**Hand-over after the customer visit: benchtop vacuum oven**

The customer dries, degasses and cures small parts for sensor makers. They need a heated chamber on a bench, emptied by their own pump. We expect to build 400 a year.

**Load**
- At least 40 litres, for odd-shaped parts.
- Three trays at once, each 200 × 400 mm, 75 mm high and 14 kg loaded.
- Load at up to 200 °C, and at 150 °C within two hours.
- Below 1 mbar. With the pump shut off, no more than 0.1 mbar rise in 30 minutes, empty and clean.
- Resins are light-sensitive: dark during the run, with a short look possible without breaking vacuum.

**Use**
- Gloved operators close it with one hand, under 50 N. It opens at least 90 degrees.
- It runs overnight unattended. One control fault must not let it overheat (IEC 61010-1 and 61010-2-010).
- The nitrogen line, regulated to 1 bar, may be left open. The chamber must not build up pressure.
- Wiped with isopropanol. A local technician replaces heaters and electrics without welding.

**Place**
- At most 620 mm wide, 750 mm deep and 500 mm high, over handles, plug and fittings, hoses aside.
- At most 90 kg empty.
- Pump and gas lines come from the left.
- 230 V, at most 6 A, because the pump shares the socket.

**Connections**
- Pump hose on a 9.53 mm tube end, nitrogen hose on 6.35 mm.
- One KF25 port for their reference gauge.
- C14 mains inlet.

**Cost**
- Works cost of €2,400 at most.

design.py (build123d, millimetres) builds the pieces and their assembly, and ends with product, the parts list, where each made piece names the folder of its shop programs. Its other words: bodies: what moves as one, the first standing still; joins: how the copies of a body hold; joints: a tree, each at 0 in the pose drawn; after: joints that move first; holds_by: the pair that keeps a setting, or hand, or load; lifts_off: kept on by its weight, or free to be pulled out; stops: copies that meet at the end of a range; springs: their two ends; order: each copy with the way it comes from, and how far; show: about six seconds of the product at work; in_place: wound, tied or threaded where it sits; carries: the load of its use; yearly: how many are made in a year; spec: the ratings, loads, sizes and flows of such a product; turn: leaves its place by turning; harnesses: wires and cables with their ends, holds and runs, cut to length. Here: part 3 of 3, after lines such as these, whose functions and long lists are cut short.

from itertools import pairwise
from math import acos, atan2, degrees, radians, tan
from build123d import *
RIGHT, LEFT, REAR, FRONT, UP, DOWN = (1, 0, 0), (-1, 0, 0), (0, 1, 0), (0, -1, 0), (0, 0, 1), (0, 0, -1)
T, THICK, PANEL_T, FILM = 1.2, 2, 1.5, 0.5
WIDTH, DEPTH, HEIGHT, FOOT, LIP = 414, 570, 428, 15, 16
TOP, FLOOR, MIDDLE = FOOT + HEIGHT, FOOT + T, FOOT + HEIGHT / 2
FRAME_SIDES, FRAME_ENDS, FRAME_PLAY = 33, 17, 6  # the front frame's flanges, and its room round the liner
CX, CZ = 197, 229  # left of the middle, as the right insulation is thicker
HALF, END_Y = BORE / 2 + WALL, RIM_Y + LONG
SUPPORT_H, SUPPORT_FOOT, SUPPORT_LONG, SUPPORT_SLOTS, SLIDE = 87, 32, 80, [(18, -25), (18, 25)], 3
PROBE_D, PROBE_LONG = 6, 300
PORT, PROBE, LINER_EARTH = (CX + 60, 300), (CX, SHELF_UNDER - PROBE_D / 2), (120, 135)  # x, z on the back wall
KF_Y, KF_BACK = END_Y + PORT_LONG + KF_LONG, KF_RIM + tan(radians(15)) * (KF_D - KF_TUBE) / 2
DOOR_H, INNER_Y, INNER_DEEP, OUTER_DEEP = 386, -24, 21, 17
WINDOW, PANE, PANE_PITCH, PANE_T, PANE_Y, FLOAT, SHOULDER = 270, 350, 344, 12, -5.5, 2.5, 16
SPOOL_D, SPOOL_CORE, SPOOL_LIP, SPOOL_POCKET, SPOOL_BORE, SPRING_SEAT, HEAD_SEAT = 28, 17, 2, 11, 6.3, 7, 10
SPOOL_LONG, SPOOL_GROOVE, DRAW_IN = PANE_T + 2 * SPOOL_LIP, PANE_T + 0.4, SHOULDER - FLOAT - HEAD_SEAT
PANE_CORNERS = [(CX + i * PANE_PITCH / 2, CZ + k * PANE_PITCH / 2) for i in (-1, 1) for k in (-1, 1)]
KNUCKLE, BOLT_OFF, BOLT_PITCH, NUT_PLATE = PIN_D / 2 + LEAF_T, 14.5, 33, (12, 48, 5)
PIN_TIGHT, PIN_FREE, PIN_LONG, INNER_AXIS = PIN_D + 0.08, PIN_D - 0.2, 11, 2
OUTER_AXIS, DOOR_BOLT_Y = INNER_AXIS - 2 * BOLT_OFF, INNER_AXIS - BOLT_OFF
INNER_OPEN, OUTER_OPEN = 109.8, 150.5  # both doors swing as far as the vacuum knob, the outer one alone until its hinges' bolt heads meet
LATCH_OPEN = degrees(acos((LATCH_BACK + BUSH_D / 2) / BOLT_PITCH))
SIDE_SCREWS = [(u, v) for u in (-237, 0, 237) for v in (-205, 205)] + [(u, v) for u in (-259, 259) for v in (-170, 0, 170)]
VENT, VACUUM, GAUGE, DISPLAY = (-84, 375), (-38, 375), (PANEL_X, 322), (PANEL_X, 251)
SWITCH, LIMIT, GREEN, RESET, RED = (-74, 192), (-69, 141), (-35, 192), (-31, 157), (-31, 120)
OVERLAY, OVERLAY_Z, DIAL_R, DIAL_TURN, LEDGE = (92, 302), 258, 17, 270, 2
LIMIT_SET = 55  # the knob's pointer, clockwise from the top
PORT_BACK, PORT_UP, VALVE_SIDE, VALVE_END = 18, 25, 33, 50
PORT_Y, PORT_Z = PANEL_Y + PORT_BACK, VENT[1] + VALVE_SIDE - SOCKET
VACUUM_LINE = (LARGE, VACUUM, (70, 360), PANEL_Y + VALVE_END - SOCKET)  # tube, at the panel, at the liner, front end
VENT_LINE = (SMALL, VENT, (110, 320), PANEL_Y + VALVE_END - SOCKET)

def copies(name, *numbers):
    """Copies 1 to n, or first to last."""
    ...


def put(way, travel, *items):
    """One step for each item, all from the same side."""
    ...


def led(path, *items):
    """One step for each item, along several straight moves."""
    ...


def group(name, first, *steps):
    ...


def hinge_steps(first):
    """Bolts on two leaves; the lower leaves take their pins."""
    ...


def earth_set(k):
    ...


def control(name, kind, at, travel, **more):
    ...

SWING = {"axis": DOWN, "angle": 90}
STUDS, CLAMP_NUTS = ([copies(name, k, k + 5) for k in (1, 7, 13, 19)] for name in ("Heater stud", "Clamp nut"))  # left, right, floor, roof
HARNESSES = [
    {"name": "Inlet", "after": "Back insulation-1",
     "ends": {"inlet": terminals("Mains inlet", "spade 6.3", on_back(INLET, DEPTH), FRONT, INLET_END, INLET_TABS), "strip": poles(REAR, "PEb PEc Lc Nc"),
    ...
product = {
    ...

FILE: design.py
    "joints": [
        # Two-knuckle hinges: each door's weight keeps it on its upright pins
        {"name": "inner door", "type": "hinge", "on": "frame", "moves": "inner door", "at": [-KNUCKLE, INNER_AXIS, CZ], "axis": DOWN,
         "range": [0, INNER_OPEN], "after": {"latch": LATCH_OPEN}, "lifts_off": True},
        {"name": "outer door", "type": "hinge", "on": "inner door", "moves": "outer door", "at": [-KNUCKLE, OUTER_AXIS, CZ], "axis": DOWN,
         "range": [0, OUTER_OPEN], "holds_by": ["Magnet-1", "Strike-1"], "lifts_off": True},
        {"name": "latch", "type": "hinge", "on": "inner door", "moves": "latch", "at": [WIDTH, DOOR_BOLT_Y, CZ], "axis": RIGHT,
         "range": [0, LATCH_OPEN], "holds_by": ["Wave washer-1", "Latch-1"]},
        # The pane floats on its springs: vacuum draws it in, and overpressure lifts it off the gasket and escapes
        {"name": "pane", "type": "slide", "on": "inner door", "moves": "pane", "at": [CX, PANE_Y, CZ], "axis": REAR,
         "range": [-FLOAT, DRAW_IN], "after": {"latch": LATCH_OPEN, "inner door": 30}},
        control("vacuum valve", "screw", VACUUM, [0, 1440], pitch=1),
        control("vent valve", "screw", VENT, [0, 1440], pitch=1),
        control("limit", "hinge", LIMIT, [LIMIT_SET - DIAL_TURN / 2, LIMIT_SET + DIAL_TURN / 2]),
        control("power", "hinge", SWITCH, [0, 16], axis=LEFT),
        control("pointer", "hinge", GAUGE, [0, DIAL_TURN], holds_by="load"),
    ],
    "stops": [
        {"joint": "inner door", "at": INNER_OPEN, "between": ["Outer door-1", "Vacuum knob-1"]},
        {"joint": "outer door", "at": OUTER_OPEN, "between": ["Hinge bolt-13", "Hinge bolt-6"]},
        {"joint": "latch", "at": 0, "between": ["Latch-1", "Receiver-1"]},
        {"joint": "latch", "at": LATCH_OPEN, "between": ["Latch-1", "Latch bush-2"]},
        {"joint": "outer door", "at": 0, "between": ["Strike-1", "Magnet-1"]},
        {"joint": "pane", "at": DRAW_IN, "between": ["Retainer-1", "Shoulder screw-1"]},
        {"joint": "pane", "at": -FLOAT, "between": ["Retainer-1", "Inner door-1"]},
    ],
    "springs": [{"copy": f"Pane spring-{k}", "from": ["inner door", [x, INNER_Y + THICK, z]], "to": ["pane", [x, INNER_Y + THICK + FLOAT + SPRING_SEAT, z]]}
                for k, (x, z) in enumerate(PANE_CORNERS, 1)],
    "harnesses": HARNESSES,
    "order": [
        group("back wall", "Liner back", *put(REAR, 30, "Large union", copies("Small union", 2), "Probe boss", "Access tube", "Access flange", "Earth stud-4", copies("Insulation stud", 2))),
        group("bulb plate", "Clamp plate-1", *put(LEFT, 10, copies("Bulb well", 2))),
        *[group(f"foot {k}", [f"Foot-{k}", f"Foot stud-{k}"], *put(UP, 30, f"Foot lock nut-{k}")) for k in range(1, 5)],
        group("liner", "Liner half-1", *put(RIGHT, 30, "Liner half-2", copies("Support", 3, 4), STUDS[1]), *put(LEFT, 30, copies("Support", 2), STUDS[0]),
              *put(DOWN, 30, STUDS[2]), *put(UP, 30, STUDS[3]), *put(REAR, 30, "@back wall"), *put(LEFT, 20, "Heater-1", "@bulb plate", CLAMP_NUTS[0]),
              *[step for k, way in enumerate((RIGHT, DOWN, UP), 2) for step in put(way, 60, f"Heater-{k}", f"Clamp plate-{k}", CLAMP_NUTS[k - 1])],
              *put(REAR, PROBE_LONG + 10, *earth_set(4), "Probe seal", "Probe")),
        group("panel", "Control panel", *put(REAR, 30, "Earth stud-3"), *put(UP, 10, "Panel nut"), *put(FRONT, 20, copies("Standoff", 4), "Overlay", "Display window"),
              *put(REAR, 40, copies("Key pad", 2), "Controller board", copies("Board screw", 4), *earth_set(3),
                   ["Vacuum valve-1", "Vacuum stem-1"], ["Vent valve-1", "Vent stem-1"],
                   ["Thermal cut-out-1", "Reset button-1"], ["Limit thermostat-1", "Limit spindle-1"]),
              *put(FRONT, 60, "Vacuum valve nut", "Vent valve nut", copies("Bush nut", 2), ["Gauge-1", "Gauge dial-1", "Gauge pointer-1", "Gauge lens-1"],
                   ["Power switch-1", "Rocker-1"], "Green lamp", "Red lamp", "Vacuum knob", ["Vent knob-1", "Vent knob cap-1"], ["Limit knob-1", "Limit knob cap-1"]),
              *put(REAR, 50, copies("Lamp nut", 2), "Gauge bracket", copies("Gauge nut", 2), "Gauge seal", "Gauge connector")),
        group("column", "Column", *put(UP, 20, "Earth stud-1"), *put(FRONT, 10, copies("Back nut", 6, 8)),
              *[{"put": [f"Side nut-{k}"], "path": [[10, 0, 0], [130, 0, -v]]} for k, (u, v) in enumerate(SIDE_SCREWS, 1)],
              *put(RIGHT, 130, "Reveal", copies("Panel stud", 3), "@panel"),
              *led([[12, 0, 0], [0, 100, 0], [130, 0, 0]], copies("Flange nut", 3)), *put(DOWN, 12, "Panel screw"),
              *put(UP, 40, "Vacuum port", "Vent port", *earth_set(1)), *put(REAR, 40, "Mains inlet", copies("Inlet screw", 2)), *put(FRONT, 40, copies("Inlet nut", 2))),
        group("cover", "Cover", *put(RIGHT, 10, copies("Cover nut", 4, 5)), *put(FRONT, 10, copies("Back nut", 3, 5))),
        group("frame", "Front frame", *put(RIGHT, 10, copies("Frame nut", 4)), *put(LEFT, 10, "Frame nut-5")),
        group("latch", "Latch", *put(RIGHT, 20, "Latch stud", "Latch knob")),
        group("partition", "Partition", *put(LEFT, 30, "Power supply", "Relay", "Terminal strip", copies("Relay screw", 2), copies("Strip screw", 2)),
              *put(RIGHT, 20, copies("Supply screw", 2), copies("Relay nut", 2), copies("Strip nut", 2))),
        group("shelf", "Short shelf", *put(DOWN, 30, "Probe clip"), *put(UP, 10, copies("Clip screw", 2)), *put(DOWN, 30, copies("Clip nut", 2))),
        group("pane", "Pane", *[step for k, (x, z) in enumerate(PANE_CORNERS, 1) for step in put([x - CX, 0, z - CZ], 30, f"Retainer-{k}")]),
        group("inner door", "Inner door", *hinge_steps(3), *hinge_steps(5), *put(FRONT, 20, "Magnet spacer", "Magnet"), *put(LEFT, 10, "Nut plate-7"),
              *put(RIGHT, 20, "Latch bush-2", "Latch screw-2"),
              *put(REAR, 40, "Catch screw", copies("Pane spring", 4), "@pane", copies("Shoulder screw", 4)), *put(FRONT, 20, copies("Door washer", 4), copies("Door nut", 4))),
        group("outer door", "Outer door", *put(REAR, 20, "Strike"), *hinge_steps(7)),
        {"put": ["Base-1"]}, *put(UP, 20, copies("Weld nut", 4)), *put(DOWN, 10, copies("Support nut", 8)), *put(RIGHT, 10, copies("Wall nut", 10)),
        *put(LEFT, 20, copies("Cover nut", 3), "Earth stud-2"), *put(FRONT, 10, copies("Back nut", 2)), *put(UP, 420, "@frame"),
        *hinge_steps(1), *put(LEFT, 20, copies("Grommet", 3)), *put(UP, 420, "Floor insulation"),
        # The liner is lowered on the open base and its rim set to the frame's face. The front supports are clamped; the rear ones slide
        *led([[0, SLIDE, 0], [0, 0, 8], [0, FRAME_ENDS, 0], [0, 0, 420]], "@liner"),
        *put(UP, 15, copies("Support washer", 4), copies("Slide bush", 4), copies("Support screw", 8)),
        *put(DOWN, 25, *[f"@foot {k}" for k in range(1, 5)]), *put(REAR, 600, "Left insulation", "Right insulation", "Top insulation"),
        *put(DOWN, 400, "@partition"), *put(LEFT, 15, copies("Partition washer", 4), copies("Partition screw", 4), *earth_set(2)),
        *put(LEFT, 150, "@column"), *put(LEFT, 15, copies("Column screw", 6)), *put(REAR, 500, "Vacuum tube", "Vent tube", "Gauge tube"),
        # Each capillary comes coiled on its switch and is led to its well now
        *[{"put": [tube], "in_place": "threaded"} for tube in ("Capillary-1", "Cut-out capillary-1")],
        *put(REAR, 100, "Back insulation", copies("Insulation washer", 2), copies("Insulation nut", 2)),
        *put(UP, 420, "@cover"), *put(RIGHT, 20, copies("Cover screw", 3), "Receiver", "Latch screw-3"), *put(LEFT, 15, copies("Cover screw", 4, 5)),
        *put(REAR, 70, "Back panel", copies("Back screw", 8), ["Centring ring-1", "Port O-ring-1"], "Port blank"),
        *put(DOWN, 40, "Port clamp jaw"), *put(UP, 40, "Port clamp"), *put(LEFT, 20, "Side cover", copies("Side screw", 12)),
        *put(FRONT, 520, "@shelf", "Tall shelf-1", "Tall shelf-2", "Gasket"),
        {"put": ["@inner door"], "turn": {"at": [-KNUCKLE, INNER_AXIS, CZ], **SWING}, "from": UP, "travel": 20},
        *put(RIGHT, 20, "Latch washer"), {"put": ["@latch"], "turn": {"at": [WIDTH, DOOR_BOLT_Y, CZ], "axis": RIGHT, "angle": 38}, "from": RIGHT, "travel": 30},
        *put(RIGHT, 20, "Wave washer", "Latch bush-1", "Latch screw-1"),
        {"put": ["@outer door"], "turn": {"at": [-KNUCKLE, OUTER_AXIS, CZ], **SWING}, "from": UP, "travel": 20},
        *put(UP, 30, "Hose clamp", "Vacuum hose", "Vent hose"), *put(REAR, 25, "Cord plug"),
    ],
    "show": [
        {"move": {"latch": LATCH_OPEN}, "seconds": 0.4}, {"move": {"inner door": 100}, "seconds": 1.1},
        {"move": {"inner door": 0}, "seconds": 1}, {"move": {"latch": 0}, "seconds": 0.4},
        {"move": {"vacuum valve": 1080, "pointer": 260}, "seconds": 1.2}, {"move": {"power": 16, "limit": -40}, "seconds": 0.4},
        {"light": True, "seconds": 0.4}, *[{"move": {"outer door": angle}, "seconds": 0.85} for angle in (140, 0)],
    ],
    "carries": [{"on": [shelf], "newtons": 155} for shelf in ("Short shelf-1", *copies("Tall shelf", 2))],
    "spec": {
        "volts": 230, "watts": 1280, "range_c": [35, 220], "bake_c": 220, "mbar": 0.1, "hot": dict.fromkeys(copies("Heater", 4), 260),
        "vacuum": [*copies("Liner half", 2), "Liner back-1", "Pane-1", "Access tube-1", "Access flange-1", "Vacuum tube-1", "Vent tube-1", "Gauge tube-1",
                   "Large union-1", *copies("Small union", 2), "Probe boss-1", "Probe-1", "Probe seal-1", "Port blank-1", "Port O-ring-1", "Gasket-1",
                   "Vacuum valve-1", "Vent valve-1"],
        "mates": [["Access flange-1", "KF25 flange", [PORT[0], KF_Y, PORT[1]], REAR],
                  ["Vacuum port-1", "tube 9.53", [VACUUM[0], PORT_Y, TOP + PORT_UP], UP],
                  ["Vent port-1", "tube 6.35", [VENT[0], PORT_Y, TOP + PORT_UP], UP]],
        "flows": [{"of": "air", "bar": 1, "in": [line[1][0], PORT_Y, TOP + PORT_UP - 3], "out": [line[2][0], END_Y + 3, line[2][1]],
                   "open": {name: 1440}, "shut": {name: 0}, "bore": bore}
                  for name, line, bore in (("vacuum valve", VACUUM_LINE, 4), ("vent valve", VENT_LINE, 2))],
    },
}
